We supply handling machines to builders of packing lines, who bolt them into cells of their own. They need a palletizing robot arm, complete with its gripper, that takes whole rows of cartons from two roller conveyors and stacks them on two 1,200 × 1,000 mm pallets.

Most cells will stack milk cartons, which are damp and have tops that give no hold. Some will stack boxed screws and fittings, which make the heaviest rows. Conveyors and pallets may stand anywhere round the arm. Each row waits on 50 mm rollers at 85 mm pitch, and the gaps between the rollers are open at one end. Some builders will remove our gripper and fit tools that tip crates, so the tool face must be able to point in any direction. Nothing may fall when current or air fails. The control cabinet is bought separately.

| Need | Target or limit |
|---|---|
| Volume | 300 a year |
| Load at the tool face | 210 kg, gripper included |
| Reach to the wrist's centre | 2,655 mm |
| One row | 850 wide, 280 deep, 100 to 165 mm tall, up to 120 kg |
| Highest row | set down 2,000 mm above the floor, tool face 2,000 mm from the turning axis |
| Turning | full circle; a loaded quarter turn within 2 s |
| Tool face | ISO 9409-1-125-6-M10 |
| Floor space | 1,500 × 1,500 mm |
| Total mass | 2,200 kg |
| Lifting at set-up | fork truck, tines 150 × 50 mm, 1,000 mm between centres |
| Supplies | 400 V three-phase, air at 6 bar |
| Surroundings and duty | indoors, 5 to 40 °C, damp, spilt milk; two shifts |
| Safety | ISO 10218-1 |
| Factory cost | €45,000 without the cabinet |

**Design reasoning**

**What the load does to the arm**

At full reach the load alone puts 210 × 9.81 × 2.343 = 4,830 N m on a shoulder 312 mm ahead of the turning axis. About the turning axis it has 210 × 2.655² = 1,480 kg m². With the arm's own mass I estimate 2,700. These two figures settle the large drives.

**Six axes on a stand**

A four-axis palletizer with parallel links is simpler, but it keeps the tool face level, and crates must be tipped. So I take six axes: swivel, shoulder, elbow, roll, bend and flange. The links are 1,075 mm from shoulder to elbow and 1,300 mm from there to the wrist's centre. With the shoulder at its limit of 76°, reach is 312 + 1,043 + 1,300 = 2,655 mm.

The gripper's lowest point hangs 796 mm below the wrist's centre, so the highest row needs that centre at about 2,800 mm. On the floor, with its shoulder at 670 mm, the arm would reach only 1.37 m out at that height. A pedestal of 1,000 mm gives 2.4 m. It also lets the gripper's lowest point come down to about 5 mm above the floor with the tool face 2,000 mm out, so pallets may stand on the floor. One of 1,480 mm would give 2.6 m, but stop the gripper 485 mm up.

The pedestal is welded from box section, with legs 150 mm square. Milling the top of so large a weldment is costly. Instead, a plate ground to 18.2 mm is levelled on 2.8 mm of poured epoxy.

**Holding up the shoulder**

The shoulder reducer is rated at 4,400 N m, less than the load alone needs. A counterweight half a metre behind the axis would weigh 4,830 / (9.81 × 0.5) = 985 kg and break the mass limit. A spring balancer pulls on a pin 220 mm from the axis instead. Three nested springs give 14 kN at their longest and 34 kN at full lean, where the lever is 216 mm: 7,300 N m. I estimate that 3,400 N m is left for the drive there. A bolted lid holds the preloaded piston when the rod is unpinned.

**Keeping weight off the elbow**

Three 13 kg motors at the wrist would add 39 × 9.81 × 1.28 = 490 N m to the elbow. They sit behind the forearm, close to the elbow's axis, and drive three concentric tubes of 50, 32 and 20 mm through spur gears. Mitre gears take two of the drives round the bend.

The load puts 210 × 9.81 × 1.30 = 2,680 N m on the elbow, and with the links I estimate 4,800 against a rating of 4,900. Iron would make the forearm 2.6 times as heavy, so elbow housing and forearm are A356 aluminium. The wrist housing is ductile iron, as its neck has only 8 mm of wall round the gear bore.

**Six drives**

| Axis | Need, N m | Rated / peak, N m | Motor torque × ratio, N m |
|---|---|---|---|
| Swivel | 7,500 for 0.6 s | 3,100 / 7,800 | 30 × 156 = 4,680 continuous |
| Shoulder | 3,400 at full lean, 4,650 at 20° forward, 4,800 leaning far back | 4,400 / 11,000 | 30 × 211 = 6,330 |
| Elbow | 4,800 | 4,900 / 12,250 | 6,330 |
| Roll, bend | about 800 | 1,350 / 3,000 | 12 × 197 and 12 × 148 |
| Flange | about 500 to start, with its axis upright | 720 / 1,600 | 12 × 88 = 1,060 |

The needs are estimates; the last column leaves out losses. The wrist's 800 N m is the row, 120 × 9.81 × 0.505 = 594, plus the gripper. Each bought cycloidal reducer carries the next link on its own bearings, so only the bend axis has a further joint bearing, on the fork's other side.

A fixed swivel stop would lose the width of its dog and buffers. A rocker that the dog tips over lets the head pass 180° both ways and stops it at 182°.

**Carrying a row from below**

Suction fails on damp, shaped tops, and a side clamp would crush a row of milk. The open gaps between the rollers invite a fork. Eleven 25 mm tines at 85 mm pitch leave 5 mm on each side in the 35 mm gaps. To set a row down, the tines withdraw 300 mm behind a plate that holds the cartons back. A pad presses on the row in transit, and a fence stands beyond the tips.

I allow 1,650 N on the fork for cartons and pad, 460 mm from its posts. That is 380 N m a side, and 57 MPa in a post 50 × 15.88 mm. The two carriages nearer the load each see about 3.1 kN of the 17.8 they bear. The fork is stainless steel because it meets spilt milk. The frame above it is aluminium, to save payload. The rails' runners are milled loose and screwed on, so welding cannot pull them out of line.

Air cylinders move fork and pad. Two end positions are enough for the fork, so servo slides would only add cost.

**Processes for 300 a year**

Sand patterns pay at this volume; permanent dies for such large links do not. Base, head, arm links and balancer case are therefore cored sand castings, with 3 mm of stock on most machined faces. Motor and reducer bores at shoulder and elbow are cut from one side in one set-up, which keeps them in line. The foot of the shoulder's wall has a 30 mm blend, because every swing bends it to and fro.

Frames and brackets are laser-cut plate and sawn tube, which need no tooling. Spur gears are hobbed before case-hardening and their teeth are left unground. The 0.2 mm of backlash at the bend gear's 62 mm radius, divided by 81, is under 0.01° at the joint.

Motors, reducers, mitre gears, bearings, cylinders, rails, valves and rotary distributor are bought.

**Lines through turning joints**

The harness rises through a tube on the swivel axis to a clamp 630 mm up. About half a metre is free to twist, so 180° becomes roughly 360° a metre, and the wire is a torsion grade. A conduit hangs from a mast to the wrist. A rotary distributor takes air, current and bus across the flange axis, so the conduit follows roll and bend only.

**Assembly and service**

The pedestal's plate is levelled first, then its feet are anchored. Base, swivel reducer and head go on as one unit, then lower arm, balancer and elbow. The wrist is built on the bench and slides into the forearm with two of its shafts. The third enters from behind, before the forearm is bolted to the elbow housing. The gripper and harness come last. Reducers and gear rooms have grease plugs, and pairs of 6 mm holes at the joints take a mastering gauge.

**Check against the brief**

The model below still has the smaller shoulder and elbow reducers, which hold up its release for any cell.

- Reach: met, 2,655 mm.
- 210 kg: missed as drawn, and to be tested with larger reducers. The elbow has about 2% in hand, and a row carried outboard of the flange, which adds about 800 N m with the gripper's own overhang, can take it past its rating at full reach. Even with the load centred, a level forearm asks about 4,650 N m of the shoulder at 20° forward and 4,800 N m behind −50°. The motor holds that, but the reducer's rating is missed in both poses. A builder's tool may add up to the bend axis's 1,350 N m, so shoulder and elbow each need a reducer rated for at least 4,800 + 1,350 = 6,150 N m. Their seats, the motors' margin after losses, and the added weight and cost have to be worked out. With the lower arm 25° back and the forearm reaching over it to the rear, I estimate 4,800 N m from the forearm and its load and 2,550 from the lean, less 1,750 from the springs: 5,600 before any overhang. So the controller must bar loads from that pose, a limit not set yet; the swivel serves the rear instead.
- Row: size met, with 960 × 310 mm of room and 85 to 185 mm under the pad. The 120 kg waits on those reducers, and then holds if the gripper weighs no more than its estimated 90 kg; to be weighed.
- Highest row: met, 312 + √(2,375² − 1,130²) = 2,401 mm out.
- Full circle: met, 180° each way with the stops at 182°. Quarter turn: about 1.6 s by estimate, to be tested.
- Any direction: met by the six axes. A 210 kg tool must have its centre within 1,350 / 2,060 = 0.65 m of the bend axis, less the wrist's own share, and within 720 / 2,060 = 0.35 m of the flange axis when that lies level.
- Tool face: met, six M10 on a 125 mm circle round an 80 mm pilot.
- Floor space: met, 1,320 × 1,320 mm over the feet.
- Mass: met by estimate, 1,914 kg.
- Lifting: the tines fit, with pockets 188 × 68 mm inside and 990 mm apart; balance and strength to be tested.
- Supplies: met, 400 V and 6 bar.
- Holding without current or air: every motor has a brake and every cylinder has check valves; to be tested. ISO 10218-1: to be assessed with the cabinet.
- Surroundings: missed as drawn. Blackened steel parts will not stand hosing down, and will rust where milk reaches them; there they must be stainless or zinc-flake coated. Two shifts: to be tested. The swivel reducer's life, with 7,500 N m at each fast start against its rated 3,100, and the springs' fatigue life have to be worked out before release.
- Cost: not costed; quotes, with the larger reducers, must be added up against the €45,000. Sand castings, the ground plate, unground teeth and air cylinders serve it.

Other weak spots remain. Nearer in than 2,000 mm, the arm could drive the gripper as much as 165 mm into the floor, or onto the pedestal's feet, so the controller also needs limits, still to be set, that keep it clear of both. A released row can drop 38 mm where the layer below reaches under the tine bar. Bar and posts must be made shallower below the tines, and the drop that is left tried with full cartons. With the wrist far bent the gripper can meet mast or forearm, and a whole turn of roll needs the wrist straight. The angles to bar have to be worked out and put into the controller before the arm first runs.

design.py (build123d, millimetres) builds the pieces and their assembly, and ends with product, the parts list, where each made piece names the folder of its shop programs. Its other words: bodies: what moves as one, the first standing still; joins: how the copies of a body hold; joints: a tree, each at 0 in the pose drawn; stops: copies that meet at the end of a range; loops: pins that close a linkage; couples: gears, screws, belts and cables; followers: pushed along until they touch; springs: their two ends; order: each copy with the way it comes from, and how far; show: about six seconds of the product at work; stands: false if it is held, hung or bolted down; mounted: what a wall, door or bench holds; pushed: stays until it is moved on; carries: the load of its use; yearly: how many are made in a year; spec: the ratings, loads, sizes and flows of such a product; drives: what moves each axis; tools: tool points with their payload; harnesses: wires and cables with their ends, holds and runs, cut to length. Part 1 of 5:

FILE: design.py
"""Six-axis palletizing robot with a spring balancer, on a welded pedestal, with a fork gripper for rows of cartons.

Each link is drawn in a frame of its own: x forward, y to the robot's left, z up, the origin on the axis that it turns about.
"""

import math
from bisect import bisect
from collections import defaultdict, namedtuple
from functools import cache
from itertools import accumulate

from build123d import *


# Links
PEDESTAL_H = 1000
SHOULDER_X, SHOULDER_Z = 312, 670
ARM_L = 1075
ELBOW_RISE = 225
FOREARM_L = 1280
FLANGE_DROP = 235

# Pose, in the controller's angles: lower arm forward from upright, forearm up from square, tool down from straight
SHOULDER_ANGLE, ELBOW_ANGLE = -12, -14
BEND_ANGLE = 90 - SHOULDER_ANGLE + ELBOW_ANGLE

# Ranges, and the buffered stops just past them
SHOULDER_RANGE, ELBOW_RANGE, OVERRUN = (-60, 76), (-65, 170), 2
BUFFER_D, BUFFER_H, BUFFER_STUD, STOP_W, STOP_LUG = 40, 20, 16, 45, 40
STOP_BLOCK_AT, STOP_BLOCK_L, STOP_BLOCK_H, STOP_BLOCK_SPAN, BUFFER_RISE = (274, 110), 110, 70, 76, 48  # the shoulder's, on the deck
ELBOW_POST_R, ELBOW_POST_Y, ELBOW_POST_ANGLE = 208, 208, 50
ROCKER_X, ROCKER_Z, ROCKER_L, ROCKER_TIP, ROCKER_TILT, ROCKER_PIN, CHEEK_DRAFT, DOG_Z = 290, 77, 165, 15, 19, 24, 2, 225  # the swivel's stop tips over, to let it pass 180 both ways

# Fits and fasteners
STOCK = 3  # on cast faces that are machined
PILOT_PLAY = 0.04
RUN_PLAY = 0.06
SPIGOT_PLAY, SEAT_PLAY = 0.01, 0.015  # h6 on a motor's or reducer's pilot; H7 in the bore for such a pilot, or for a bearing's outer ring
PRESS, HUB_PRESS, QUILL_PRESS = 0.011, 0.045, 0.09  # the first is under a bearing's inner ring: m5 up to 20, k5 above
LEAD_IN = 0.5
PITCH = {3: 0.5, 4: 0.7, 5: 0.8, 6: 1, 8: 1.25, 10: 1.5, 12: 1.75, 16: 2, 20: 2.5, 24: 3}
TAP_DRILL = {3: 2.5, 4: 3.3, 5: 4.2, 6: 5, 8: 6.8, 10: 8.5, 12: 10.2, 16: 14, 20: 17.5, 24: 21}
CLEAR = {3: 3.4, 4: 4.5, 5: 5.5, 6: 6.6, 8: 9, 10: 11, 12: 13.5, 16: 17.5, 20: 22}
CAP_HEAD = {3: (5.5, 2.5), 4: (7, 3), 5: (8.5, 4), 6: (10, 5), 8: (13, 6), 10: (16, 8), 12: (18, 10), 16: (24, 14), 20: (30, 17)}  # ISO 4762
Key = namedtuple("Key", "width height sunk")
KEYS = {24: Key(8, 7, 4), 32: Key(10, 8, 5), 45: Key(8, 5, 3)}  # DIN 6885, by shaft; the low form on the tube
KEY_L = 20
SPLINE_MODULE, SPLINE_PLAY, RUN_OUT = 0.5, 0.02, 6.5  # involute splines: their play between the flanks, and the neck that the hob runs out in
Circlip = namedtuple("Circlip", "standard groove t width back lug eye grams")  # width: the groove's; back, lug: the ring's radial height opposite its gap, and at it
CIRCLIPS = {30: Circlip(471, 28.6, 1.5, 1.6, 3.5, 5, 2, 3), 32: Circlip(472, 33.7, 1.2, 1.3, 3.2, 5.4, 2.5, 3), 55: Circlip(472, 58, 2, 2.15, 5, 6.8, 2.5, 8),
            62: Circlip(472, 65, 2, 2.15, 5.5, 7.3, 2.5, 9), 115: Circlip(472, 119, 4, 4.15, 9.3, 10.5, 3.5, 82)}  # DIN 471 on a shaft, DIN 472 in a bore
END_SCREW, END_WASHER_T, END_TAP = 5, 1.2, 13  # they keep a gear on the end of a 15 shaft
CORD, GROOVE_DEPTH, GROOVE_W = 2.5, 2, 3.3  # O-rings
GASKET_T, GASKET_FITTED = 1.5, 1.2
PLUG_M, PLUG_PITCH, PLUG_L = 12, 1.5, 10  # DIN 906

# Servo motors: flange, pilot, bolt circle and thread, shaft, lengths of stator, brake and cap, the cap's diameter
Motor = namedtuple("Motor", "square pilot pcd m shaft collar reach stator brake cap cap_d")
LARGE_MOTOR = Motor(174, 114.3, 200, 12, 32, 25, 78, 180, 50, 45, 156)
SMALL_MOTOR = Motor(130, 110, 145, 8, 24, 19, 72, 165, 45, 55, 120)
MOTOR_FLANGE, MOTOR_PILOT_L = 16, 6

# Cycloidal reducers, built to the robot maker's order: the case's flange, bolts and pilot; lengths behind and before its seat; the carrier's pilot and bolts
Reducer = namedtuple("Reducer", "od pcd n m body back flange front hub hub_pcd hub_n hub_m")
SWIVEL_RV = Reducer(450, 420, 16, 12, 390, 12, 45, 85, 340, 290, 18, 12)
SHOULDER_RV = Reducer(390, 360, 20, 12, 328, 30, 35, 65, 290, 250, 20, 12)
ELBOW_RV = Reducer(332, 306, 16, 12, 280, 54, 30, 55, 256, 228, 16, 12)
ROLL_RV = Reducer(220, 202, 12, 8, 182, 30, 22, 50, 170, 146, 10, 10)
BEND_RV = Reducer(214, 196, 12, 8, 170, 24, 16, 56, 144, 122, 18, 8)
FLANGE_RV = Reducer(182, 164, 12, 8, 140, 36, 13, 26, 120, 102, 12, 8)
HUB_RECESS = 6
FACE_RINGS, ARM_RING = {SWIVEL_RV: 104, ROLL_RV: 160, BEND_RV: 134}, 178  # bores of the O-rings on the carriers' faces

# Gears: module, teeth
SWIVEL_MODULE, SWIVEL_PINION_Z, CENTRE_GEAR_Z = 2.5, 24, 104
WRIST_MODULE, CROSS_GEAR_Z = 2, 60
WRIST_TEETH = {"roll": (68, 28), "bend": (62, 34), "flange": (56, 40)}  # gear, pinion: stepped, so that each pinion passes clear of the gears behind its own
BACKLASH = 0.1
SWIVEL_MOTOR_Y = -SWIVEL_MODULE * (SWIVEL_PINION_Z + CENTRE_GEAR_Z) / 2
MOTOR_OFFSET = WRIST_MODULE * sum(WRIST_TEETH["roll"]) / 2 * math.cos(math.radians(45))
CROSS_DROP = WRIST_MODULE * CROSS_GEAR_Z
Mitre = namedtuple("Mitre", "module teeth face bore floor back hub nose mount")  # the nose passes inside a circlip's lugs, to a bearing's inner ring
LARGE_MITRE = Mitre(3, 30, 15, 30, 40, 52, 50, 38, 80)
SMALL_MITRE = Mitre(2.5, 20, 10, 15, 20, 30, 28, 20, 44)

# Pedestal
TOP_W, TOP_T = 1000, 31.75
SOLE_T, BED_T = 18.2, 2.8
TOP_FACE = PEDESTAL_H - SOLE_T - BED_T
TOP_UNDER = TOP_FACE - TOP_T
LEG_W, LEG_WALL, LEG_AT = 150, 6, 410
RAIL_W, LOW_RAIL_Z = 120, 380
FOOT_W, FOOT_T, FOOT_AT = 350, 19.05, 485
ANCHORS = [(135, 135), (135, -135), (-135, 135)]
GUSSET_W, GUSSET_H, GUSSET_T = 160, 270, 12.7
BRACE_W, BRACE_LEG = 50, 240
LEG_L = TOP_UNDER - FOOT_T
RAIL_L = 2 * LEG_AT - LEG_W

# Base
BASE_X, BASE_Y, BASE_REAR, BASE_FOOT_Y = 365, 305, -448, 236
BASE_SOLE, BASE_PLINTH, BASE_CURB, BASE_ROOF, BASE_SEAT = 5, 45, 110, 180, 215
BASE_BOLTS = [(sx * x, sy * 205) for x in (235, 310) for sx in (1, -1) for sy in (1, -1)]
BASE_DOWELS = [(275, 265), (275, -265)]
FORK_X, FORK_Y, FORK_Z = 285, 495, 55
FORK_BOLTS = [(sx * 62, sz * 30) for sx in (1, -1) for sz in (1, -1)]
POCKET_W, POCKET_H, POCKET_L = 200, 80, 110
PANEL_Z, PANEL_T = 103, 4.76
PANEL_SCREWS = [(sy * 134, z) for sy in (1, -1) for z in (-80, 0, 80)]
TUBE_D, TUBE_BORE, TUBE_FLANGE = 100, 90, 140
TUBE_CONE = (95, 7)  # the lead-in of DIN 3760, which opens the seal's lip as the tube goes in
BASE_EARTHS, PEDESTAL_EARTH, PANEL_EARTH = [(-346, 176), (-346, 240)], (-430, 280), (52, 72)

# Turning head
HEAD_SEAT = BASE_SEAT + SWIVEL_RV.front
DECK_Z, DECK_PAD = 400, 410
WALL_RIGHT, WALL_LEFT, CHEEK_OUT, CHEEK_T, SKIRT_T = -30, 12, 398, 36, 24
SKIRT_Z, BOWL_WAIST = HEAD_SEAT + 5, 480
BOWL_SIZE, BOWL_TUCK, BOWL_FLARE = (406, CHEEK_OUT, -332, -292), (70, 60, -38, -20), 250  # front, left, rear and right: at the waist, and how far the skirt draws in; the rear's overhang at the trunnion
HEAD_PARTING = (WALL_RIGHT + WALL_LEFT) / 2
WALL_BLEND = 30  # round the foot of the shoulder's wall, which each swing of the arm bends to and fro
SHOULDER_RING, SHOULDER_SEAT, SHOULDER_MOTOR_Y = 215, 20, -45
DECK_CLAMP = (135, 275)
CLAMP_BAR_X, CLAMP_BAR_Z, CLAMP_BAR_SCREWS, WALL_PAD_Y = 175, 630, (15, 55), -41  # high up, to leave the harness half a metre to twist in
WALL_CLAMPS = {"swivel fork": (-250, WALL_RIGHT, 612, -30), "shoulder fork": (230, WALL_PAD_Y, 515, 80)}  # place and turn, beside the motors' plugs
WINDOW_TOP = CLAMP_BAR_Z + 95

# Balancer
TRUNNION_X, BALANCER_Y, TRUNNION_SPAN, CRANK = -320, 185, 218, 220
CRANK_LEAD = 5  # the springs already pull with the lower arm upright, against the forearm's overhang
CAN_R, CAN_REAR, CAN_NOSE, CAN_BOSS, CAN_STEP, CAN_FRONT_R = 150, -200, 330, 168, 225, 142
CAN_WALL, CAN_CLEAR = 12, 130  # along the stroke, nothing comes nearer to the axis than this: 18 from the piston, 12 from the outer spring when it is swollen and off centre
SPRING_SEAT = 300
ROD_D, ROD_L, ROD_EYE, ROD_STUD_L, PISTON_HUB = 40, 498, 70, 50, 24
EYE_BEARING, EYE_R, EYE_T, EYE_NECK = 2206, 42, 38.1, 30
ROD_PIN_D, ROD_PIN_SHOULDER, ROD_PIN_DRAW = 30, 36, 0.5  # its flange stands off the lug by the last, so that its screws clamp the bearing
BUSH_D, BUSH_L, ROD_GUIDE_D, ROD_GUIDE_L, ROD_GUIDE_COLLAR = 44, 30, 56, 220, 6  # the piston stays clear of the guide even with the shoulder's buffer crushed flat
LID_D, LID_PCD, LID_T, LID_BOSS = 270, 254, 12, 170
CRANK_PIN = (-CRANK * math.cos(math.radians(CRANK_LEAD)), CRANK * math.sin(math.radians(CRANK_LEAD)))
CRANK_X = SHOULDER_X - CRANK * math.cos(math.radians(SHOULDER_ANGLE + CRANK_LEAD)) - TRUNNION_X
CRANK_Z = CRANK * math.sin(math.radians(SHOULDER_ANGLE + CRANK_LEAD))
BALANCER_L = math.hypot(CRANK_X, CRANK_Z)
PISTON_X = BALANCER_L - ROD_EYE - ROD_L - PISTON_HUB
SPRING_L = SPRING_SEAT - PISTON_X
# Three nested springs, each a step inside the last at both ends: 91 N/mm, 14 kN of preload, 34 kN at full lean. None goes solid with the shoulder's buffer crushed flat.
Spring = namedtuple("Spring", "outer wire coils free step hand")
OUTER_SPRING, MIDDLE_SPRING, INNER_SPRING = Spring(230, 23, 7.5, 655, 0, "right"), Spring(176, 18, 9.5, 620, 5, "left"), Spring(132, 14, 12, 575, 10, "right")
SPRING_GRADE = "54SiCr6, hardened and tempered to 1700 MPa"
SPRINGS = {"Outer spring": OUTER_SPRING, "Middle spring": MIDDLE_SPRING, "Inner spring": INNER_SPRING}
SPIGOTS = [(spring.outer - 2 * spring.wire - 4, spring.step + 5) for spring in SPRINGS.values()]

# Lower arm: sections at z, from y to y, and from x behind to x before the line of its axes
ARM_ROWS = [(110, 92, 262, -135, 138), (200, 92, 298, -112, 172), (350, 100, 324, -74, 186), (520, 124, 336, -54, 190),
            (700, 168, 346, -60, 198), (850, 216, 356, -88, 196), (920, 238, 352, -106, 166), (985, 244, 342, -122, 124)]
ARM_WALL = 14
SHOULDER_DRUM, SHOULDER_OUT, SHOULDER_STEP = 185, 272, 165
ELBOW_DRUM, ELBOW_OUT, ELBOW_STEP = 165, 350, 318
ARM_PAD_X, ARM_PAD_Y = 70, 358
ARM_CLAMPS, GUARD_Z, GUARD_L = (290, 690), 490, 280
LOOP_LEAN = 25  # of the upper clamp, which throws the elbow's loop forward
GUARD_SCREWS = [(ARM_PAD_X + sx * 62, GUARD_Z + sz * 110) for sx in (1, -1) for sz in (1, -1)]
CLEVIS_GAP, CLEVIS_W, CLEVIS_R = 46, 96, 37
CLEVIS_FACE, CLEVIS_PAD, CLEVIS_FLOOR = CLEVIS_W / 2 - 1.5, CLEVIS_GAP / 2 - 2, CRANK - EYE_R - 6  # the first two are cut, and count from the rod

# Elbow housing and forearm
ELBOW_RING, ELBOW_SEAT, ELBOW_MOTOR_Y = 184, 185, 95
NECK_CROWN, NECK_FLOOR, NECK_LEFT = 109, 152, 169
NECK_RIGHT, HAUNCH_R = ELBOW_MOTOR_Y - STOCK, 32  # the neck takes the forearm's swing, and is as thick on the motors' side as their seat allows
GEARBOX_REAR, GEARBOX_FLOOR, GEARBOX_FRONT, GEARBOX_PAD_Y = 205, 221, 290, -150
GEARBOX_HALF, GEARBOX_CORNER, MOUTH_HALF, MOUTH_CORNER = 134, 16, 122, 54  # it is flush with the motors behind, and draws in round the pinions toward the forearm
WRIST_MOTORS = {"roll": (MOTOR_OFFSET, MOTOR_OFFSET), "bend": (-MOTOR_OFFSET, MOTOR_OFFSET), "flange": (-MOTOR_OFFSET, -MOTOR_OFFSET)}
FOREARM_BOLTS = [(sa * a, sb * b) for a, b in ((104, 20), (20, 104)) for sa in (1, -1) for sb in (1, -1)]
FOREARM_DOWELS = [(38, -111), (-38, 111)]
FOREARM_FLANGE, FOREARM_R, FOREARM_NOSE = 20, 68, 990
GREASE_WALL, ROLL_SEAL = 940, (45, 62, 8)  # they keep the roll reducer's grease out of the forearm
MAST_PAD_X, MAST_PAD_Z, MAST_X, MAST_H, MAST_REACH = 565, 76, 600, 275, 470
FOREARM_BOSS_Z, FOREARM_BOSSES = 86, [(x, y) for x in (362, 418) for y in (40, -40)]  # for lifting eyes and the user's gear
MAST_SCREWS = [(sx * 85, sy * 32) for sx in (1, -1) for sy in (1, -1)]

# Wrist
WRIST_REAR = FOREARM_NOSE + ROLL_RV.front - FOREARM_L
NOSE_R, NOSE_RIGHT, NOSE_LEFT = 72, -70, 72
MITRE_BORE, QUILL_D = 98, 120
CARTRIDGE_D, CARTRIDGE_PILOT, CARTRIDGE_PCD, CARTRIDGE_END = 90, 58, 73, 98
FORK_RING, FORK_RIGHT, FORK_LEFT, FORK_SEAT = 111, -110, 140, -188
FORK_BEARING_Y, FORK_BEARING_PLAY = 81, 0.5  # the left cheek's bearing lies between a shoulder and a circlip
SIDE_COVER_W = 146
SIDE_COVER_SCREWS = [(sx * x, z) for sx in (1, -1) for x, z in ((55, 115), (62, 0), (55, -115))]
TOOL_D, TOOL_PCD, TOOL_PILOT = 160, 125, 80  # ISO 9409-1-125-6-M10

# Long shafts, from x to x along the forearm
ROLL_TUBE, BEND_TUBE, FLANGE_SHAFT = (275, 1000), (244, 1226), (218, 1259.5)
BEARINGS = {2206: (30, 62, 25), 6002: (15, 32, 9), 6006: (30, 55, 13), 6009: (45, 75, 16), 6804: (20, 32, 7), 6818: (90, 115, 13), 6908: (40, 62, 12)}
ROLL_BEARING_X, HOUSING_D, HOUSING_T, HOUSING_PILOT, HOUSING_PCD = 300, 172, 6, 88, 156  # the roll tube's locating bearing, in a steel housing
HOUSING_DEPTH = ROLL_BEARING_X + BEARINGS[6009][2] + 0.1 - GEARBOX_FRONT  # its lip and this bore's floor leave the outer ring 0.1
BEARING_FLOAT = 1  # of the long shafts' rear bearings, as the forearm warms

# Gripper, from the tool flange's face
ADAPTER_T, HEAD_PLATE_T, HEAD_PLATE_SKIM, PLATE_T, BEAM_W = 12, 19.05, 0.55, 12.7, 50
RUNNER_W, RUNNER_H, RUNNER_SKIM = 40, 85, 2.5  # the runners are milled loose and screwed to two milled lands of the plate: no weld lies between flange and rails
RUNNER_FRONT, RUNNER_TAIL, BEAM_GAP = 175, 30, 2.5  # their tails pass under the cross beam, and bring the carriages toward the load
HEAD_PLATE_UNDER = -ADAPTER_T - HEAD_PLATE_T
RUNNER_TOP = HEAD_PLATE_UNDER + HEAD_PLATE_SKIM
RAIL_SEAT = RUNNER_TOP - RUNNER_H
BEAM_UNDER = RAIL_SEAT + RUNNER_TAIL + BEAM_GAP
BEAM_TOP = BEAM_UNDER + BEAM_W
CROSS_BEAM_X, FRONT_BEAM_X, RUNNER_Y, SIDE_Y, SPINE_Y = -140, 150, 200, 480, 39
SIDE_REAR, SIDE_BOTTOM, SIDE_SILL = -770, -470, -410
FORK_POST_X, FORK_STROKE, FORK_CYLINDER_Z = -45, 300, -207
TINE_D, TINE_L, TINE_Z, TINE_PITCH, TINES = 25, 630, -535, 85, 11
TINE_WALL, TINE_CAP, TINE_HEEL = 2, 4, FORK_POST_X + 31
STRIPPER_X = TINE_HEEL - TINE_L + FORK_STROKE - 6  # the tines' tips withdraw behind this face, which holds the cartons back
FENCE_X, FENCE_Z = TINE_HEEL - TINE_L - 16, TINE_Z + TINE_D / 2 + 25  # the stop plate's face and lower edge, which keep a row from sliding off the tips
PAD_X, PAD_Y, PAD_BRIDGE_Z, PAD_STROKE = -470, 130, -265, 100

# Rotary distributor round the tool flange, from that flange's face: it takes air, current and bus across the last axis
RING_D, RING_SPLIT, RING_TOP, RING_PCD = 236, 9, 40, 190
RING_NOSE, RING_NOSE_TILT, RING_PORTS, RING_OUTLET_TURN = (-25, 186, 40), 18, 22, -35  # the inlets' block stands on the left, clear of the forearm at any bend

# Cable clamps, DIN 3015-1 groups 5, 4 and 3: bore, height of its middle, screw spacing, thread, the screws' length in tapped holes and with nuts
Clamp = namedtuple("Clamp", "bore rise span m screw bolt")
TRUNK_CLAMP, ARM_CLAMP, HOSE_CLAMP = Clamp(33.7, 29, 52, 6, 65, 70), Clamp(28, 21, 40, 6, 55, 55), Clamp(23, 18, 33, 6, 45, 50)


# ---------------------------------------------------------------- Sketches and features

def ring(count, pcd, phase=0.5, about=(0, 0)):
    """Points on a bolt circle; phase is in pitches."""
    turns = [2 * math.pi * (k + phase) / count for k in range(count)]
    return [(about[0] + pcd / 2 * math.cos(t), about[1] + pcd / 2 * math.sin(t)) for t in turns]


def grid(dx, dy):
    return [(sx * dx / 2, sy * dy / 2) for sx in (1, -1) for sy in (1, -1)]


def facing(way, x=0, y=0, z=0):
    """The plane through a point that looks along an axis. Its own x is the piece's x, or y if it looks along x."""
    normal = [0, 0, 0]
    normal["XYZ".index(way[1])] = 1 if way[0] == "+" else -1
    return Plane((x, y, z), (0, 1, 0) if way[1] == "X" else (1, 0, 0), normal)


def chain(arcs):
    """The face inside a row of corners (point,) and arcs (start, middle, end) that lines join."""
    edges = []
    for arc, following in zip(arcs, arcs[1:] + arcs[:1]):
        if len(arc) == 3:
            edges.append(Edge.make_three_point_arc(*arc))
        if (following[0] - arc[-1]).length > 1e-6:
            edges.append(Edge.make_line(arc[-1], following[0]))
    face = Face(Wire(edges))
    return face if face.normal_at().Z > 0 else -face


def outline(points):
    """A polygon of (x, y) or (x, y, corner radius)."""
    arcs = []
    for k, point in enumerate(points):
        p = Vector(*point[:2])
        if len(point) == 2 or not point[2]:
            arcs.append((p,))
            continue
        a, b = ((Vector(*points[i % len(points)][:2]) - p).normalized() for i in (k - 1, k + 1))
        half, r = math.acos(a.dot(b)) / 2, point[2]
        arcs.append((p + a * (r / math.tan(half)), p + (a + b).normalized() * (r / math.sin(half) - r), p + b * (r / math.tan(half))))
    return chain(arcs)


def oblong(x0, x1, y0, y1, r=0):
    return outline([(x0, y0, r), (x1, y0, r), (x1, y1, r), (x0, y1, r)])


def belt(circles):
    """The outline that runs anticlockwise round circles (x, y, r); a negative radius is a hollow."""
    normals = []
    for (x, y, r), (u, v, s) in zip(circles, circles[1:] + circles[:1]):
        normals.append(math.atan2(v - y, u - x) - math.acos((r - s) / math.hypot(u - x, v - y)))
    arcs = []
    for k, (x, y, r) in enumerate(circles):
        sweep_ = (normals[k] - normals[k - 1]) % math.tau - math.tau * (r < 0)
        arcs.append(tuple(Vector(x + r * math.cos(t), y + r * math.sin(t)) for t in (normals[k - 1] + sweep_ * f for f in (0, 0.5, 1))))
    return chain(arcs)


def slab(face, plane, height, draft=0, edge=0):
    """An outline extruded from a plane, with draft and a rounded far edge."""
    with BuildPart() as part:
        extrude(face, abs(height), dir=(0, 0, math.copysign(1, height))) if not draft else extrude(face if height > 0 else -face, abs(height), taper=draft)
        if edge:
            fillet(part.faces().sort_by(Axis.Z)[-1 if height > 0 else 0].edges(), edge)
    return part.part.moved(plane.location)


def across(face, y0, y1, draft=0, edge=0):
    """An outline in (x, z), extruded from y0 to y1."""
    return slab(face, facing("-Y", y=y0), y0 - y1, draft, edge)


def spun(points, plane=Plane.XY):
    """An outline of (radius, height, corner radius), revolved about the plane's normal."""
    with BuildPart() as part:
        revolve(Plane.XZ * outline(points), Axis.Z)
    return part.part.moved(plane.location)


def rod(d, z0, z1, at=(0, 0)):
    return Solid.make_cylinder(d / 2, z1 - z0, Plane((*at, z0)))


def block(x0, x1, y0, y1, z0, z1):
    return Solid.make_box(x1 - x0, y1 - y0, z1 - z0, Plane((x0, y0, z0)))


def crease(solid, near):
    """The connected inside corners that pass nearest to a point."""
    sides = defaultdict(list)
    for face in solid.faces():
        for edge in face.edges():
            sides[edge].append(face)

    def hollow(edge):
        a, b = (face.normal_at(edge @ 0.5) for face in sides[edge])
        return a.dot(b) < 0.989 and solid.is_inside(edge @ 0.5 + (a - b).normalized() * 0.2)
    spots = {edge: [tuple(edge @ (k / 8)) for k in range(9)] for edge in sides if len(sides[edge]) == 2}
    found = [next(filter(hollow, sorted(spots, key=lambda edge: min(math.dist(spot, near) for spot in spots[edge]))))]
    ends = spots.pop(found[0])[::8]
    for corner in ends:
        for edge, along in list(spots.items()):
            if min(math.dist(corner, spot) for spot in along[::8]) < 0.05 and spots.pop(edge) and hollow(edge):
                found.append(edge)
                ends += along[::8]
    return found


def blended(part, *blends):
    """A casting with fillets, each given by its radius and a point on its corner."""
    with BuildPart() as casting:
        add(part)
        for radius, near in blends:
            fillet(crease(casting.part.solid(), near), radius)
    return casting.part


# Machined features. Each lies on a Seat, whose plane is the finished face and looks out of the metal; top is a level on it.
Seat = namedtuple("Seat", "name plane features")
Land = namedtuple("Land", "d inner at high", defaults=(0, (0, 0), STOCK + 1))  # a round face
Flat = namedtuple("Flat", "w h at high", defaults=((0, 0), STOCK + 1))  # an oblong face, with the cutter's corners
Bore = namedtuple("Bore", "d depth cored at top floor", defaults=(0, (0, 0), 0, 0))  # H7, with a lead-in; cored, floor: the cast hole in its wall and floor
Rim = namedtuple("Rim", "inner depth at", defaults=((0, 0),))  # the back of a flange, outside a square
Mouth = namedtuple("Mouth", "d at", defaults=((0, 0),))  # the lead-in of a bore that is cut from its other end
Drill = namedtuple("Drill", "d depth points top", defaults=(0,))
Ream = namedtuple("Ream", "d depth points top spare", defaults=(0, 2))  # spare: how much deeper it is drilled
Tap = namedtuple("Tap", "m depth points top fine", defaults=(0, 0))  # fine: its pitch, if not coarse
Sink = namedtuple("Sink", "d depth points top", defaults=(0,))  # a counterbore or spot face
Recess = namedtuple("Recess", "d width top at", defaults=((0, 0),))  # a circlip's groove in a bore
Rebate = namedtuple("Rebate", "w h r depth at")  # cut from a corner of the piece, toward -x and +y of its root
Slot = namedtuple("Slot", "width depth at top turn", defaults=(0, 0))  # for a dowel that only clocks; along the seat's x, unless it is turned
Keyseat = namedtuple("Keyseat", "width depth at")  # along the seat's x
FLAT_CORNER, SLOT_FLOAT, SLOT_PLAY = 25, 1.5, 0.02


def drilled(d, depth, top):
    """A hole with a drill's point."""
    return spun([(0, top + 1), (d / 2, top + 1), (d / 2, top - depth), (0, top - depth - 0.3 * d)])


def pilot_depth(tap):
    return tap.depth + 2.5 * (tap.fine or PITCH[tap.m])


def tap_drill(tap):
    return tap.m - tap.fine if tap.fine else TAP_DRILL[tap.m]


def grease_ways(depth, points, top=0):
    return Tap(PLUG_M, depth, points, top, PLUG_PITCH)


def mastering(plane):
    """One of two holes, on either side of a joint, that a gauge with two pins bridges at the angle where the axis is mastered"""
    return Seat("mastering hole", plane, [Ream(6, 7, [(0, 0)], spare=0)])


def leaning(x, y, z, angle, radius=0):
    """The plane that leans forward from level by an angle, at a radius from a point."""
    return Plane(Pos(x, y, z) * Rot(0, angle, 0)).offset(radius)


def removed(feature):
    """The room that a feature takes, on its seat."""
    match feature:
        case Land(d, _, at, high):
            return [rod(d, 0, high, at)]
        case Flat(w, h, (x, y), high):
            return [slab(oblong(x - w / 2, x + w / 2, y - h / 2, y + h / 2, FLAT_CORNER), Plane.XY, high)]
        case Rebate(w, h, r, depth, (x, y)):
            return [slab(outline([(x - w - 1, y), (x, y, r), (x, y + h + 1), (x - w - 1, y + h + 1)]), Plane.XY.offset(-depth), depth + 1)]
        case Slot(width, depth, at, top, turn):
            r = width / 2
            return [Pos(*at) * Rot(0, 0, turn) * slab(oblong(-r - SLOT_FLOAT, r + SLOT_FLOAT, -r, r, r), Plane.XY.offset(top - depth), depth + 1)]
        case Rim(inner, depth):
            return [block(-inner, inner, -inner, inner, -depth - 4, -depth) - block(-inner / 2, inner / 2, -inner / 2, inner / 2, -depth - 5, 0)]
        case Keyseat(width, depth, (x, y)):
            return [slab(oblong(x - KEY_L / 2, x + KEY_L / 2, y - width / 2, y + width / 2, width / 2), Plane.XY.offset(-depth), depth + 1)]
        case Bore(d, depth, _, at, top):
            r = d / 2
            return [Pos(*at) * spun([(0, top + 0.5), (r + LEAD_IN + 0.5, top + 0.5), (r, top - LEAD_IN), (r, top - depth), (0, top - depth)])]
        case Recess(d, width, top, at):
            return [rod(d, top - width, top, at)]
        case Mouth(d, at):
            return [Pos(*at) * spun([(0, 0.5), (d / 2 + LEAD_IN + 0.5, 0.5), (d / 2 - 0.5, -LEAD_IN - 0.5), (0, -LEAD_IN - 0.5)])]
        case Drill(d, depth, _, top):
            tool = drilled(d, depth, top)
        case Sink(d, depth, _, top):
            tool = rod(d, top - depth, top + 8)
        case Ream(d, depth, _, top) | Tap(d, depth, _, top):
            core, deep = (tap_drill(feature), pilot_depth(feature)) if isinstance(feature, Tap) else (ream_drill(d), depth + feature.spare)
            tool = spun([(0, top + 1), (d / 2, top + 1), (d / 2, top - depth), (core / 2, top - depth), (core / 2, top - deep), (0, top - deep - 0.3 * core)])
    return [Pos(*point) * tool for point in feature.points]


def ream_drill(d):
    return d - (0.2 if d <= 13 else 0.5)


def machined(blank, seats):
    """A blank less the features of these seats."""
    tools = [solid.moved(seat.plane.location) for seat in seats for feature in seat.features for solid in removed(feature)]
    with BuildPart() as part:
        add(blank)
        if tools:
            add(tools, mode=Mode.SUBTRACT)
    return part.part


# Turned pieces: the outside and the bore as steps (diameter, up to z), both from z = 0. cone: the least diameter and the length of a long lead-in at the upper end.
Round = namedtuple("Round", "outer bore grooves cone", defaults=((), (), ()))
Groove = namedtuple("Groove", "d z0 z1 inside", defaults=(False,))


def contour(steps, inside=False):
    """(radius, z) along such steps, with a lead-in on each outer corner."""
    points, z0, way = [], 0, -1 if inside else 1
    for k, (d, z1) in enumerate(steps):
        r = d / 2
        free = [d > 0 and (not 0 <= i < len(steps) or (d - steps[i][0]) * way > 4 * LEAD_IN) for i in (k - 1, k + 1)]
        points += [(r - way * LEAD_IN, z0), (r, z0 + LEAD_IN)] if free[0] else [(r, z0)]
        points += [(r, z1 - LEAD_IN), (r - way * LEAD_IN, z1)] if free[1] else [(r, z1)]
        z0 = z1
    return points


def outer_contour(shape):
    points = contour(shape.outer)
    if shape.cone:
        (d, end_z), (least, length) = shape.outer[-1], shape.cone
        points[-2:] = [(d / 2, end_z - length), (least / 2, end_z)]
    return points


def turned(shape):
    inner = contour(shape.bore, True) if shape.bore else [(0, 0), (0, shape.outer[-1][1])]
    blank = spun(outer_contour(shape) + inner[::-1])
    grooves = [rod(d, z0, z1) if inside else rod(2 * d, z0, z1) - rod(d, z0, z1) for d, z0, z1, inside in shape.grooves]
    with BuildPart() as part:
        add(blank)
        if grooves:
            add(grooves, mode=Mode.SUBTRACT)
    return part.part


CAST_FILLET = 2


def cast_round(shape, stock=0):
    """Such steps as a casting, with stock on ends and shoulders, and draft from a parting in the stock under z = 0."""
    lean, points, z0 = math.tan(math.radians(1.5)), [], 0
    for d, z1 in shape.outer:
        foot = stock if z0 else -stock / 2
        points += [(d / 2 - lean * foot, z0 + foot, CAST_FILLET * (foot > 0)), (d / 2 - lean * (z1 - z0 + stock), z1 + stock)]
        z0 = z1
    return spun([(0, -stock), *[(points[0][0] - 0.2, -stock)] * bool(stock), *points, (0, z0 + stock)])


def faced(shape):
    """That casting, faced and bored."""
    casting, bored = cast_round(shape), turned(shape._replace(outer=[(2 * shape.outer[0][0], shape.outer[-1][1])]))
    with BuildPart() as part:
        add(casting)
        add(bored, mode=Mode.INTERSECT)
    return part.part


def tip(module, teeth):
    return module * (teeth + 2)


def flank(module, teeth, r):
    """Half the angle of an involute tooth of 20 degrees at radius r."""
    involute = lambda a: math.tan(a) - a
    base = module * teeth / 2 * math.cos(math.radians(20))
    return (math.pi * module / 2 - BACKLASH) / (module * teeth) + involute(math.radians(20)) - involute(math.acos(min(base / r, 1)))


def tooth_gaps(module, teeth, z0, z1):
    """What the hob takes from a blank; a tooth stands on +x."""
    pitch = module * teeth / 2
    root, top = pitch - 1.25 * module, pitch + 1.1 * module
    foot = max(pitch * math.cos(math.radians(20)), root)
    polar = lambda r, t: Vector(r * math.cos(t), r * math.sin(t))
    arcs = []
    for k in range(teeth):
        t = math.tau * k / teeth
        rising, falling = ([polar(r, t + side * flank(module, teeth, r)) for r in (foot, (foot + top) / 2, top)] for side in (-1, 1))
        roots = [[(polar(root, t + side * flank(module, teeth, foot)),)] if foot > root else [] for side in (-1, 1)]
        arcs += [*roots[0], tuple(rising), tuple(falling[::-1]), *roots[1]]
    gaps = Face(Wire.make_circle(top + module), [chain(arcs).outer_wire()])
    return Solid.extrude(Pos(0, 0, z0) * gaps, (0, 0, z1 - z0))


Spline = namedtuple("Spline", "teeth tip neck bore")
SPLINES = {size: Spline(round(size / SPLINE_MODULE) - 2, size - 0.1, size - 2.4, size - 1.9) for size in (15, 30, 44)}


def splined(blank, size, *spans):
    """A shaft with splines from z to z."""
    gaps = [tooth_gaps(SPLINE_MODULE, SPLINES[size].teeth, z0 - 1, z1 + 1) for z0, z1 in spans]
    with BuildPart() as part:
        add(blank)
        add(gaps, mode=Mode.SUBTRACT)
    return part.part


def spline_outline(size):
    """The broach's section, for a hub."""
    teeth = SPLINES[size].teeth
    radii = [SPLINES[size].bore / 2 - 0.01, SPLINE_MODULE * teeth / 2, size / 2 + 0.1]
    tooth = [(r, side * (flank(SPLINE_MODULE, teeth, r) + SPLINE_PLAY / 2 / r)) for side in (-1, 1) for r in radii[::-side]]
    return [(r * math.cos(t + math.tau * k / teeth), r * math.sin(t + math.tau * k / teeth)) for k in range(teeth) for r, t in tooth]


def spline_way(size, z0, z1):
    return Solid.extrude(Pos(0, 0, z0) * outline(spline_outline(size)), (0, 0, z1 - z0))


def keyway_top(shaft):
    return shaft / 2 + KEYS[shaft].height - KEYS[shaft].sunk + 0.3


def keyway(shaft, z0, z1):
    """A hub's keyway, on +x."""
    return block(0, keyway_top(shaft), -KEYS[shaft].width / 2, KEYS[shaft].width / 2, z0, z1)


# Folded sheet: straight legs along x that bends about y join, and holes (leg, x along it, y, diameter). The first leg lies on z = 0.
Fold = namedtuple("Fold", "t width legs angles holes")


def bend_radius(fold):
    return round(1.3 * fold.t, 1)


def leg_frames(fold):
    """Where the underside of each leg begins."""
    frames = [Location()]
    for length, angle in zip(fold.legs, fold.angles):
        centre = fold.t + bend_radius(fold) if angle > 0 else -bend_radius(fold)
        frames.append(frames[-1] * Pos(length, 0, centre) * Rot(0, -angle, 0) * Pos(0, 0, -centre))
    return frames


def folded(fold):
    frames, half = leg_frames(fold), fold.width / 2
    with BuildPart() as part:
        for frame, length in zip(frames, fold.legs):
            add(frame * block(0, length, -half, half, 0, fold.t))
        for frame, length, angle in zip(frames, fold.legs, fold.angles):
            centre = fold.t + bend_radius(fold) if angle > 0 else -bend_radius(fold)
            edge = Plane.YZ.offset(length) * oblong(-half, half, 0, fold.t)
            add(frame * Solid.revolve(edge, abs(angle), Axis((length, 0, centre), (0, -angle, 0))))
        for leg, x, y, d in fold.holes:
            add(frames[leg] * rod(d, -1, fold.t + 1, (x, y)), mode=Mode.SUBTRACT)
    return part.part


# Flat plate: its thickness, outline, cut holes (x, y, diameter), windows, and what is drilled from its top afterwards.
Plate = namedtuple("Plate", "t face holes windows drilled", defaults=((), (), ()))


def holes(points, d):
    return [(x, y, d) for x, y in points]


def plate_sketch(plate):
    with BuildSketch() as sketch:
        add(plate.face)
        for window in plate.windows:
            add(window, mode=Mode.SUBTRACT)
        for x, y, d in plate.holes:
            with Locations((x, y)):
                Circle(d / 2, mode=Mode.SUBTRACT)
    return sketch.sketch.face()


def plate_seat(plate):
    return Seat("top", Plane.XY.offset(plate.t), plate.drilled)


def cut_plate(plate):
    return machined(slab(plate_sketch(plate), Plane.XY, plate.t), [plate_seat(plate)])


# Box section along z, from 0; a mitre leans an end about y.
Hollow = namedtuple("Hollow", "w h wall length mitres", defaults=((0, 0),))


def sawn(box):
    with BuildPart() as part:
        with BuildSketch(Plane.XY.offset(-box.w)):
            RectangleRounded(box.w, box.h, 1.5 * box.wall)
            RectangleRounded(box.w - 2 * box.wall, box.h - 2 * box.wall, 0.5 * box.wall, mode=Mode.SUBTRACT)
        extrude(amount=box.length + 2 * box.w)
        for z, mitre, keep in zip((0, box.length), box.mitres, (Keep.TOP, Keep.BOTTOM)):
            split(bisect_by=Plane((0, 0, z), z_dir=(-math.tan(math.radians(mitre)), 0, 1)), keep=keep)
    return part.part


# ---------------------------------------------------------------- Castings

def case_bolts(rv):
    return ring(rv.n, rv.pcd)


def hub_bolts(rv):
    return ring(rv.hub_n, rv.hub_pcd)


def hub_dowel(rv):
    return [(rv.hub_pcd / 2, 0)]


def hub_slot(rv, pin=10, depth=12, top=-HUB_RECESS):
    """The carrier's pilot centres, so its dowel stands in a radial slot."""
    return Slot(pin + SLOT_PLAY, depth, *hub_dowel(rv), top)


def motor_bolts(motor, about=(0, 0)):
    return ring(4, motor.pcd, about=about)


def motor_bore(rv, wall):
    return Bore(LARGE_MOTOR.pilot + SEAT_PLAY, wall + STOCK - rv.back - 1, 102, top=-rv.back - 2)


def clamp_screws(clamp, about=(0, 0), angle=0):
    return ring(2, clamp.span, angle / 180, about)


def base_room():
    """The drum's hollow, open to the floor, and the cable tunnel to the rear"""
    return [spun([(0, -20), (235, -20), (224, BASE_ROOF - 2, 25), (TUBE_BORE / 2 + 3, BASE_ROOF - 2, 20), (TUBE_BORE / 2 + 3, 250), (0, 250)]),
            slab(oblong(-122, 122, 24, BASE_ROOF - 6, 18), facing("-X", -150).rotated((180, 0, 0)), 330)]


ROCKER_TAPER = math.radians(ROCKER_TILT - CHEEK_DRAFT)
CHEEK_OFFSET = ROCKER_L * math.sin(ROCKER_TAPER) + ROCKER_TIP + BUFFER_H
SWIVEL_BUFFERS = [Pos(ROCKER_X + 10, 0, ROCKER_Z) * Rot(0, 0, turn) * Rot(-CHEEK_DRAFT, 0, 0) * facing("-Y", 0, CHEEK_OFFSET, 108).location for turn in (0, 180)]


@cache
def base_casting():
    sole = Plane.XY.offset(BASE_SOLE)
    plinth = slab(oblong(-BASE_X, BASE_X, 5 - BASE_Y, BASE_Y - 5, 20), sole, BASE_PLINTH - BASE_SOLE, 2, 6)
    drum = spun([(0, BASE_SOLE), (270, BASE_SOLE), (268, BASE_PLINTH - 1), (252, BASE_PLINTH + 8, 14), (242, 210, 30), (188, 212), (186, BASE_SEAT + HUB_RECESS + STOCK), (0, BASE_SEAT + HUB_RECESS + STOCK)])
    box = slab(oblong(BASE_REAR - 12, -180, -152, 152, 14), sole, 196, 1, 8) - block(-500, BASE_REAR, -200, 200, 0, 250)
    curbs = [slab(oblong(3 - BASE_X, BASE_X - 3, y - 11, y + 11, 8), sole, BASE_CURB - BASE_SOLE, 1.2, 2) for y in (BASE_Y - 13, 13 - BASE_Y)]
    pads = [slab(oblong(x - 83, x + 83, y - 28, y + 28, 10), sole, BASE_CURB - BASE_SOLE, 1.2, 4) for x, y in grid(2 * FORK_X, 2 * BASE_Y - 46)]
    feet = [slab(oblong(5 - BASE_X, BASE_X - 5, y - 62, y + 62, 20), sole, -BASE_SOLE - STOCK, 5) for y in (BASE_FOOT_Y, -BASE_FOOT_Y)]
    foot = CHEEK_OFFSET / math.cos(math.radians(CHEEK_DRAFT)) - (ROCKER_Z - BASE_SOLE) * math.tan(math.radians(CHEEK_DRAFT))
    cheeks = [slab(oblong(200, ROCKER_X + 46, y, y + 42, 12), sole, 202, CHEEK_DRAFT, 3) for y in (foot, -foot - 42)]
    boss = slab(oblong(230, ROCKER_X, -28, 28, 8), sole, ROCKER_Z + 22, 1.2, 4)
    room = base_room()
    with BuildPart() as part:
        for feature in (plinth, drum, box, curbs, pads, feet, cheeks, boss):
            add(feature)
        add(room, mode=Mode.SUBTRACT)
    return blended(part.part, (6, (0, 268, BASE_PLINTH)), *[(6, (0, y, BASE_PLINTH)) for y in (BASE_Y - 23, 23 - BASE_Y)])


BASE_JIG = Seat("carrier bolts", facing("+Z", z=BASE_SEAT + HUB_RECESS + STOCK), [Drill(CLEAR[12], 50, hub_bolts(SWIVEL_RV))])
BASE_FEET = [Seat("feet", facing("-Z"), [Flat(2 * BASE_X + 10, 144, (0, y)), hole])
             for y, hole in ((BASE_FOOT_Y, Ream(16, 20, BASE_DOWELS[:1])), (-BASE_FOOT_Y, Slot(16 + SLOT_PLAY, 20, BASE_DOWELS[1], turn=90)))]
BASE_CEILING = Seat("carrier bolt seats", facing("-Z", z=BASE_ROOF - 2), [Sink(22, 2, hub_bolts(SWIVEL_RV))])
BASE_TOP = Seat("carrier seat", facing("+Z", z=BASE_SEAT + HUB_RECESS), [
    Land(380, 90), Bore(SWIVEL_RV.hub + SEAT_PLAY, HUB_RECESS, 90), Bore(TUBE_FLANGE + 2, 16, 90, top=-HUB_RECESS), hub_slot(SWIVEL_RV)])
BASE_LUGS = Seat("holding-down bolts", facing("+Z", z=BASE_PLINTH), [Drill(24, BASE_PLINTH + 1, BASE_BOLTS)])
BASE_SPOTS = Seat("washer seats", BASE_LUGS.plane, [Sink(40, 2, BASE_BOLTS)])
BASE_EYES = Seat("lifting eye threads", facing("+Z", z=BASE_PLINTH), [Tap(16, BASE_PLINTH + 6, [(332, 152), (332, -152), (-172, 232), (-172, -232)])])
BASE_PANEL = Seat("panel face", facing("-X", BASE_REAR, z=PANEL_Z), [Tap(6, 14, PANEL_SCREWS)])
BASE_SIDES = [Seat("fork pocket pads", facing(way, y=y, z=FORK_Z), [
    *[Flat(190, 136, (x, 0), 6) for x in (FORK_X, -FORK_X)], Tap(12, 24, [(x + u, v) for x in (FORK_X, -FORK_X) for u, v in FORK_BOLTS])])
    for way, y in (("+Y", BASE_Y), ("-Y", -BASE_Y))]
BASE_FITTINGS = [*[Seat("buffer", Plane(place * Pos(0, 0, -32) * Rot(180, 0, 0)), [Tap(8, 36, [(0, 0)])]) for place in SWIVEL_BUFFERS],
                 Seat("rocker pin", facing("+X", ROCKER_X, 0, ROCKER_Z), [Ream(ROCKER_PIN, 42, [(0, 0)], spare=0)]),
                 Seat("earth screws", BASE_LUGS.plane, [Tap(6, 14, BASE_EARTHS)]), mastering(facing("-Y", 0, -244, 175))]
ROCKER_HIP = ((ROCKER_L - 85) * math.sin(ROCKER_TAPER) + ROCKER_TIP - 10) / math.cos(ROCKER_TAPER)
ROCKER = Plate(19.05, belt([(0, 0, 28), (ROCKER_HIP, 85, 10), (0, ROCKER_L, ROCKER_TIP), (-ROCKER_HIP, 85, 10)]), drilled=[Ream(ROCKER_PIN + 1, 20, [(0, 0)])])
ROCKER_PIVOT = Round([(ROCKER_PIN + HUB_PRESS, 42), (ROCKER_PIN + 1 - RUN_PLAY, 61.5), (36, 67.5)])


def make_base():
    return machined(base_casting(), [BASE_JIG, BASE_EYES, *BASE_FEET, BASE_CEILING, BASE_TOP, BASE_LUGS, BASE_SPOTS, BASE_PANEL, *BASE_SIDES, *BASE_FITTINGS])


def make_stop_rocker():
    return cut_plate(ROCKER)


def make_rocker_pin():
    return turned(ROCKER_PIVOT)


def head_room():
    """The centre gear's chamber and the pinion's bay, both open below"""
    return [spun([(0, 280), (188, 280), (180, 378, 12), (54, 378), (54, 430), (0, 430)]),
            spun([(0, 322), (42, 322, 6), (42, 384), (53, 389), (53, 430), (0, 430)], Plane((0, SWIVEL_MOTOR_Y, 0)))]


def bowl_section(z, wall=0):
    """The head's plan at z, less a wall: two curves that meet on the parting. Below the waist it draws in to the reducer; above the deck it flares to the trunnion."""
    tuck, flare = max(0, (BOWL_WAIST - z) / (BOWL_WAIST - SKIRT_Z)) ** 3.5, max(0, (z - DECK_Z) / (SHOULDER_Z - DECK_Z)) ** 2
    front, left, rear, right = (size - tuck * by for size, by in zip(BOWL_SIZE, BOWL_TUCK))
    rear, edges = rear - flare * BOWL_FLARE, []
    for side, wide, power, bow in ((1, left, 3.3 + 1.6 * flare, [(0.93, 0.27), (0.79, 0.52), (0.47, 0.9), (0.25, 0.98)]), (-1, right, 2, [(0.83, 0.48), (0.44, 0.87)])):
        turns = [(math.sin(k * math.pi / 14), math.cos(k * math.pi / 14)) for k in range(7)]
        stern = [Vector(rear * s, wide * c) / (s ** power + c ** power) ** (1 / power) for s, c in turns]
        points = [(front, HEAD_PARTING), *((front * u, wide * v) for u, v in bow), *stern, (rear, HEAD_PARTING)]
        curve = Edge.make_spline([Vector(at) + (0, 0, z) for at in points], [(0, side, 0), (0, -side, 0)], scale=False)
        spots = [curve @ (k / 24) + Vector(0, 0, side * wall).cross(curve % (k / 24)) for k in range(25)]
        edges.append(Edge.make_spline(spots, [(0, way * curve.length / 24, 0) for way in (side, -side)], parameters=list(range(25)), scale=False))
    return Wire(edges)


def bowl_loft(z0, z1, wall=0):
    return Solid.make_loft([bowl_section(z0 + (z1 - z0) * k / 14, wall) for k in range(15)])


def bowl_plug(z, wall, z0, z1):
    """The plan at z, extruded from z0 to z1."""
    return Solid.extrude(Face(bowl_section(z, wall)).moved(Pos(0, 0, z0 - z)), (0, 0, z1 - z0))


def rolled(solid, skin, radius, above):
    """A solid with its edges rounded where they lie on a skin and above a level."""
    on_skin = lambda edge: all(skin.shell().distance_to(edge @ share) < 0.01 for share in (0.3, 0.7))
    seam = lambda edge: edge.bounding_box().size.Y < 0.1 and abs(edge.center().Y - HEAD_PARTING) < 0.1
    with BuildPart() as part:
        add(solid)
        fillet([edge for edge in part.edges() if edge.center().Z > above and not seam(edge) and on_skin(edge)], radius)
    return part.part


def head_bowl():
    """Skirt, deck and cheek in one skin. The cheek's rim sweeps down behind the trunnion, and runs on under the balancer to the shoulder's wall."""
    skin, inside, foot = bowl_loft(SKIRT_Z, 740), bowl_loft(360, 745, CHEEK_T), DECK_Z - 20
    side_view = belt([(150, 300, 25), (128, 482, 45), (TRUNNION_X, SHOULDER_Z, 62), (-352, 516, -58), (-440, 428, 30), (-440, 305, 30)])
    cheek = (across(side_view, 450, HEAD_PARTING - 5, edge=18) & block(-410, 500, -100, 500, foot, 800)) - inside
    with BuildPart() as part:
        add(blended(rolled(cheek, inside, 12, foot + 1) + block(-410, 480, -400, 450, HEAD_SEAT, DECK_Z), (14, (0, CHEEK_OUT - CHEEK_T, DECK_Z))))
        add(skin, mode=Mode.INTERSECT)
    return rolled(part.part, skin, 15, SKIRT_Z + 1)

def deck_pocket():
    """The hollow between the skirt and the reducer's seat, on both sides of a rib"""
    with BuildPart() as part:
        add(bowl_loft(SKIRT_Z, DECK_Z - 18, SKIRT_T))
        fillet(part.faces().sort_by(Axis.Z)[-1].edges(), 10)
        add(bowl_plug(SKIRT_Z + 12, SKIRT_T, 277, 347))
        add(spun([(0, 270), (228, 270), (232, 390), (0, 390)]), mode=Mode.SUBTRACT)
        add(block(-450, 450, HEAD_PARTING - 17, HEAD_PARTING + 17, 270, 390), mode=Mode.SUBTRACT)
    return part.part


@cache
def head_casting():
    wall = belt([(318, 365, 25), (SHOULDER_X, SHOULDER_Z, SHOULDER_RING - 8), (50, 935, -150), (-300, 716, 60), (TRUNNION_X, SHOULDER_Z, 64), (-312, 372, 40)])
    window = outline([(-110, SKIRT_Z), (97, SKIRT_Z), (78, WINDOW_TOP, 50), (-110, WINDOW_TOP - 15, 50)])
    with BuildPart() as upright:
        add(across((wall - window).face(), WALL_RIGHT, WALL_LEFT))
        fillet(upright.faces().filter_by(Axis.Y).edges(), 19)
    shoulder = spun([(0, SHOULDER_MOTOR_Y - STOCK), (126, SHOULDER_MOTOR_Y - STOCK), (134, -38), (SHOULDER_RING - 2, -36, 14), (SHOULDER_RING, HEAD_PARTING),
                     (SHOULDER_RING - 2, SHOULDER_SEAT - 3, 8), (199, SHOULDER_SEAT - 3), (197, SHOULDER_SEAT + STOCK), (0, SHOULDER_SEAT + STOCK)], facing("+Y", SHOULDER_X, 0, SHOULDER_Z))
    shoulder_bore = spun([(0, -60), (54, -60), (52, HEAD_PARTING), (53, -7), (158, -7), (160, 40), (0, 40)], facing("+Y", SHOULDER_X, 0, SHOULDER_Z))
    bosses = [spun([(0, -22), (51, -22), (45, STOCK), (0, STOCK)], seat.plane) for seat in HEAD_TRUNNIONS]
    relief = spun([(0, -75), (62, -75), (45, -42, 3), (0, -42)], HEAD_TRUNNIONS[0].plane)  # for the balancer's boss
    seat_ring = spun([(0, HEAD_SEAT - STOCK), (227, HEAD_SEAT - STOCK), (228, HEAD_SEAT + 10), (0, HEAD_SEAT + 10)])
    pads = [slab(face, Plane.XY.offset(DECK_Z - 15), DECK_PAD - DECK_Z + 15 + STOCK) for face in (oblong(-90, 90, SWIVEL_MOTOR_Y - 90, SWIVEL_MOTOR_Y + 90, 28), oblong(-72, 72, -72, 72, 72))]
    clamp_pad = slab(Pos(*DECK_CLAMP) * Rot(0, 0, -45) * oblong(-34, 34, -20, 20, 10), Plane.XY.offset(DECK_Z - 5), DECK_PAD - DECK_Z + 5, 5, 2)
    wall_pads = [across(oblong(x - w, x + w, z - h, z + h, 12), WALL_RIGHT + 2, WALL_PAD_Y, 8)
                 for x, z, w, h in ((CLAMP_BAR_X - 35, CLAMP_BAR_Z, 38, 24), (*WALL_CLAMPS["shoulder fork"][::2], 24, 32))]
    ridge = Edge.make_spline([(138, 360, 488), (70, 384, 520), (-80, 391, 588), (-220, 390, 651), (-285, 380, 679)])
    rim = Solid.sweep(Face(Wire.make_circle(14, Plane(ridge @ 0, z_dir=ridge % 0))), Wire([ridge]))
    dog = slab(oblong(-ROCKER_X - 35, 15 - ROCKER_X, -20, 20, 5), Plane.XY.offset(DECK_Z - 15), DOG_Z - DECK_Z + 15, edge=4)  # it meets the rocker
    bowl, room, pocket = head_bowl(), head_room(), deck_pocket()
    with BuildPart() as part:
        add(blended(bowl + upright.part, (WALL_BLEND, (250, WALL_LEFT, DECK_Z)), (6, (-200, WALL_LEFT, DECK_Z))))
        add(pocket, mode=Mode.SUBTRACT)
        for feature in (rim, shoulder, bosses, seat_ring, *pads, clamp_pad, wall_pads, dog):
            add(feature)
        for hollow in (shoulder_bore, relief, *room):
            add(hollow, mode=Mode.SUBTRACT)
    return blended(part.part, (4, (0, SWIVEL_MOTOR_Y - 90, DECK_Z)))


HEAD_TRUNNIONS = [Seat("trunnion", facing(way, TRUNNION_X, BALANCER_Y + side * TRUNNION_SPAN, SHOULDER_Z), [Land(100), Bore(50, 47), Tap(8, 18, ring(4, 70))])
                  for way, side in (("+Y", 1), ("-Y", -1))]
HEAD_UNDER = Seat("swivel reducer seat", facing("-Z", z=HEAD_SEAT), [Land(464, 366), Bore(SWIVEL_RV.body + SEAT_PLAY, SWIVEL_RV.back + 2, 366), Tap(12, 24, case_bolts(SWIVEL_RV))])
HEAD_DECK = Seat("swivel motor seat", facing("+Z", 0, SWIVEL_MOTOR_Y, DECK_PAD), [Flat(184, 184), Bore(LARGE_MOTOR.pilot + SEAT_PLAY, 8, 104), Tap(12, 22, motor_bolts(LARGE_MOTOR))])
HEAD_SEAL = Seat("tube seal bore", facing("-Z", z=378), [Bore(120, 26, 106)])
# The motor's bore is cut through from the reducer's side, in the set-up of the reducer's own; so is the elbow's.
HEAD_SHOULDER = Seat("shoulder reducer seat", facing("+Y", SHOULDER_X, SHOULDER_SEAT, SHOULDER_Z), [
    Land(400, 310), Bore(SHOULDER_RV.body + SEAT_PLAY, SHOULDER_RV.back + 2, 314, floor=102), motor_bore(SHOULDER_RV, SHOULDER_SEAT - SHOULDER_MOTOR_Y), Tap(12, 24, case_bolts(SHOULDER_RV))])
HEAD_MOTOR = Seat("shoulder motor seat", facing("-Y", SHOULDER_X, SHOULDER_MOTOR_Y, SHOULDER_Z), [Land(264, 100), Mouth(LARGE_MOTOR.pilot), Tap(12, 22, motor_bolts(LARGE_MOTOR))])
HEAD_DRAINS = Seat("deck drains", facing("+Z", z=DECK_Z), [Drill(9, 26, [(20, 310), (-160, 300), (225, 190), (-262, 90), (265, -65), (-255, -85), (170, -172), (-180, -175)])])
HEAD_FITTINGS = [Seat("deck clamp", facing("+Z", z=DECK_PAD), [Tap(6, 15, clamp_screws(ARM_CLAMP, DECK_CLAMP, -45))]),
                 Seat("clamp bar", facing("-Y", CLAMP_BAR_X, WALL_PAD_Y, CLAMP_BAR_Z), [Tap(8, 16, [(-x, 0) for x in CLAMP_BAR_SCREWS])]),
                 *[Seat("wall clamp", facing("-Y", *at), [Tap(6, 14, clamp_screws(HOSE_CLAMP, angle=turn))]) for *at, turn in WALL_CLAMPS.values()],
                 Seat("stop block", facing("+Z", *STOP_BLOCK_AT, DECK_Z), [Tap(16, 27, ring(2, STOP_BLOCK_SPAN))]),
                 mastering(facing("-Y", 0, -279, 325)), mastering(leaning(SHOULDER_X, 0, SHOULDER_Z, 60, SHOULDER_RING - 1))]
HEAD_GREASE = [Seat("swivel grease inlet and outlet", facing("+Z", z=DECK_Z), [grease_ways(27, [(-130, -80), (130, -80)])]),
               Seat("shoulder grease inlet", HEAD_MOTOR.plane, [grease_ways(45, [(112, 0)], STOCK)])]


def make_turning_head():
    return machined(head_casting(), [HEAD_UNDER, HEAD_SEAL, HEAD_DECK, HEAD_SHOULDER, HEAD_MOTOR, *HEAD_TRUNNIONS, HEAD_DRAINS, *HEAD_FITTINGS, *HEAD_GREASE])


STOP_BLOCK_BOLTS = Seat("bolt holes", facing("+Z", z=STOP_BLOCK_H), [Drill(CLEAR[16], STOP_BLOCK_H + 1, ring(2, STOP_BLOCK_SPAN)), Sink(26, 22, ring(2, STOP_BLOCK_SPAN))])
STOP_BLOCK_STUDS = Seat("buffers", facing("+X", STOP_W / 2, 0, BUFFER_RISE), [Tap(8, STOP_W + 3, [(0, 0)])])


def make_stop_block():
    return machined(block(-STOP_W / 2, STOP_W / 2, -STOP_BLOCK_L / 2, STOP_BLOCK_L / 2, 0, STOP_BLOCK_H), [STOP_BLOCK_BOLTS, STOP_BLOCK_STUDS])


# The middle of each pair of buffers, from its joint's axis: z points outward, and the range's lower end comes from +x.
SHOULDER_POST = Pos(STOP_BLOCK_AT[0] - SHOULDER_X, STOP_BLOCK_AT[1], DECK_Z + BUFFER_RISE - SHOULDER_Z) * Rot(0, 180, 0)
ELBOW_POST = Rot(0, 90 - ELBOW_POST_ANGLE, 0) * Pos(0, ELBOW_POST_Y, ELBOW_POST_R)


def stop_lugs(post, limits, profile):
    """The two lugs that meet a post's buffers. The profile is (radius, y)."""
    rim = spun(profile, facing("+Y"))
    return [Rot(0, side * OVERRUN - limit, 0) * (rim & post * Pos(side * (STOP_W / 2 + BUFFER_H + STOP_LUG / 2), 0) * Solid.make_box(STOP_LUG, 300, 200, Plane((-STOP_LUG / 2, -150, -130))))
            for side, limit in zip((1, -1), limits)]


def arm_section(z, y0, y1, x0, x1):
    """Two full curves that meet on the parting x = 0 and lean in from it, for draft."""
    y, half, edges = (y0 + y1) / 2, (y1 - y0) / 2, []
    for high, power in ((x0, 4), (x1, 6)):
        lean, turns = 0.03 * abs(high), [k * math.pi / 400 for k in range(401)]
        rise = [abs(math.sin(t)) ** (2 / power) if 0 < k < 400 else 0 for k, t in enumerate(turns)]
        fine = [Vector(high * r, y + (half - lean * r) * math.copysign(abs(math.cos(t)) ** (2 / power), math.cos(t)), z) for t, r in zip(turns, rise)]
        run = [0, *accumulate((b - a).length for a, b in zip(fine, fine[1:]))]
        spots = [(bisect(run, s) - 1, s) for s in (run[-1] * k / 12 for k in range(1, 12))]
        points = [fine[0], *(fine[i] + (fine[i + 1] - fine[i]) * ((s - run[i]) / (run[i + 1] - run[i])) for i, s in spots), fine[-1]]
        ways = [Vector(way * high, -lean, 0).normalized() * (run[-1] / 12) for way in (1, -1)]
        edges.append(Edge.make_spline(points, ways, parameters=list(range(13)), scale=False))
    return Wire(edges)


def arm_row(z):
    """The arm's section at z, on smooth curves through its rows."""
    k = min(bisect([row[0] for row in ARM_ROWS], z), len(ARM_ROWS) - 1) - 1
    before, a, b, after = (ARM_ROWS[min(max(i, 0), len(ARM_ROWS) - 1)] for i in range(k - 1, k + 3))
    h = b[0] - a[0]
    t = (z - a[0]) / h
    return [(1 + 2 * t) * (1 - t) ** 2 * a[i] + t * t * (3 - 2 * t) * b[i]
            + t * (1 - t) * h * ((1 - t) * (b[i] - before[i]) / (b[0] - before[0]) - t * (after[i] - a[i]) / (after[0] - a[0])) for i in range(1, 5)]


def arm_loft(z0, z1, wall=0):
    levels = [z0 + (z1 - z0) * k / 14 for k in range(15)]
    return Solid.make_loft([arm_section(z, *(v + way * wall for v, way in zip(arm_row(z), (1, -1, 1, -1)))) for z in levels])


def arm_room():
    """The beam's hollow, and the two core windows under the guard"""
    drums = [facing("+Y", z=z).location * rod(2 * r + 4, 0, 400) for r, z in ((SHOULDER_DRUM, 0), (ELBOW_DRUM, ARM_L))]
    return [arm_loft(135, 965, ARM_WALL) - drums, *[across(oblong(ARM_PAD_X - 36, ARM_PAD_X + 36, z - 55, z + 55, 35), 270, 400) for z in (GUARD_Z - 75, GUARD_Z + 75)]]
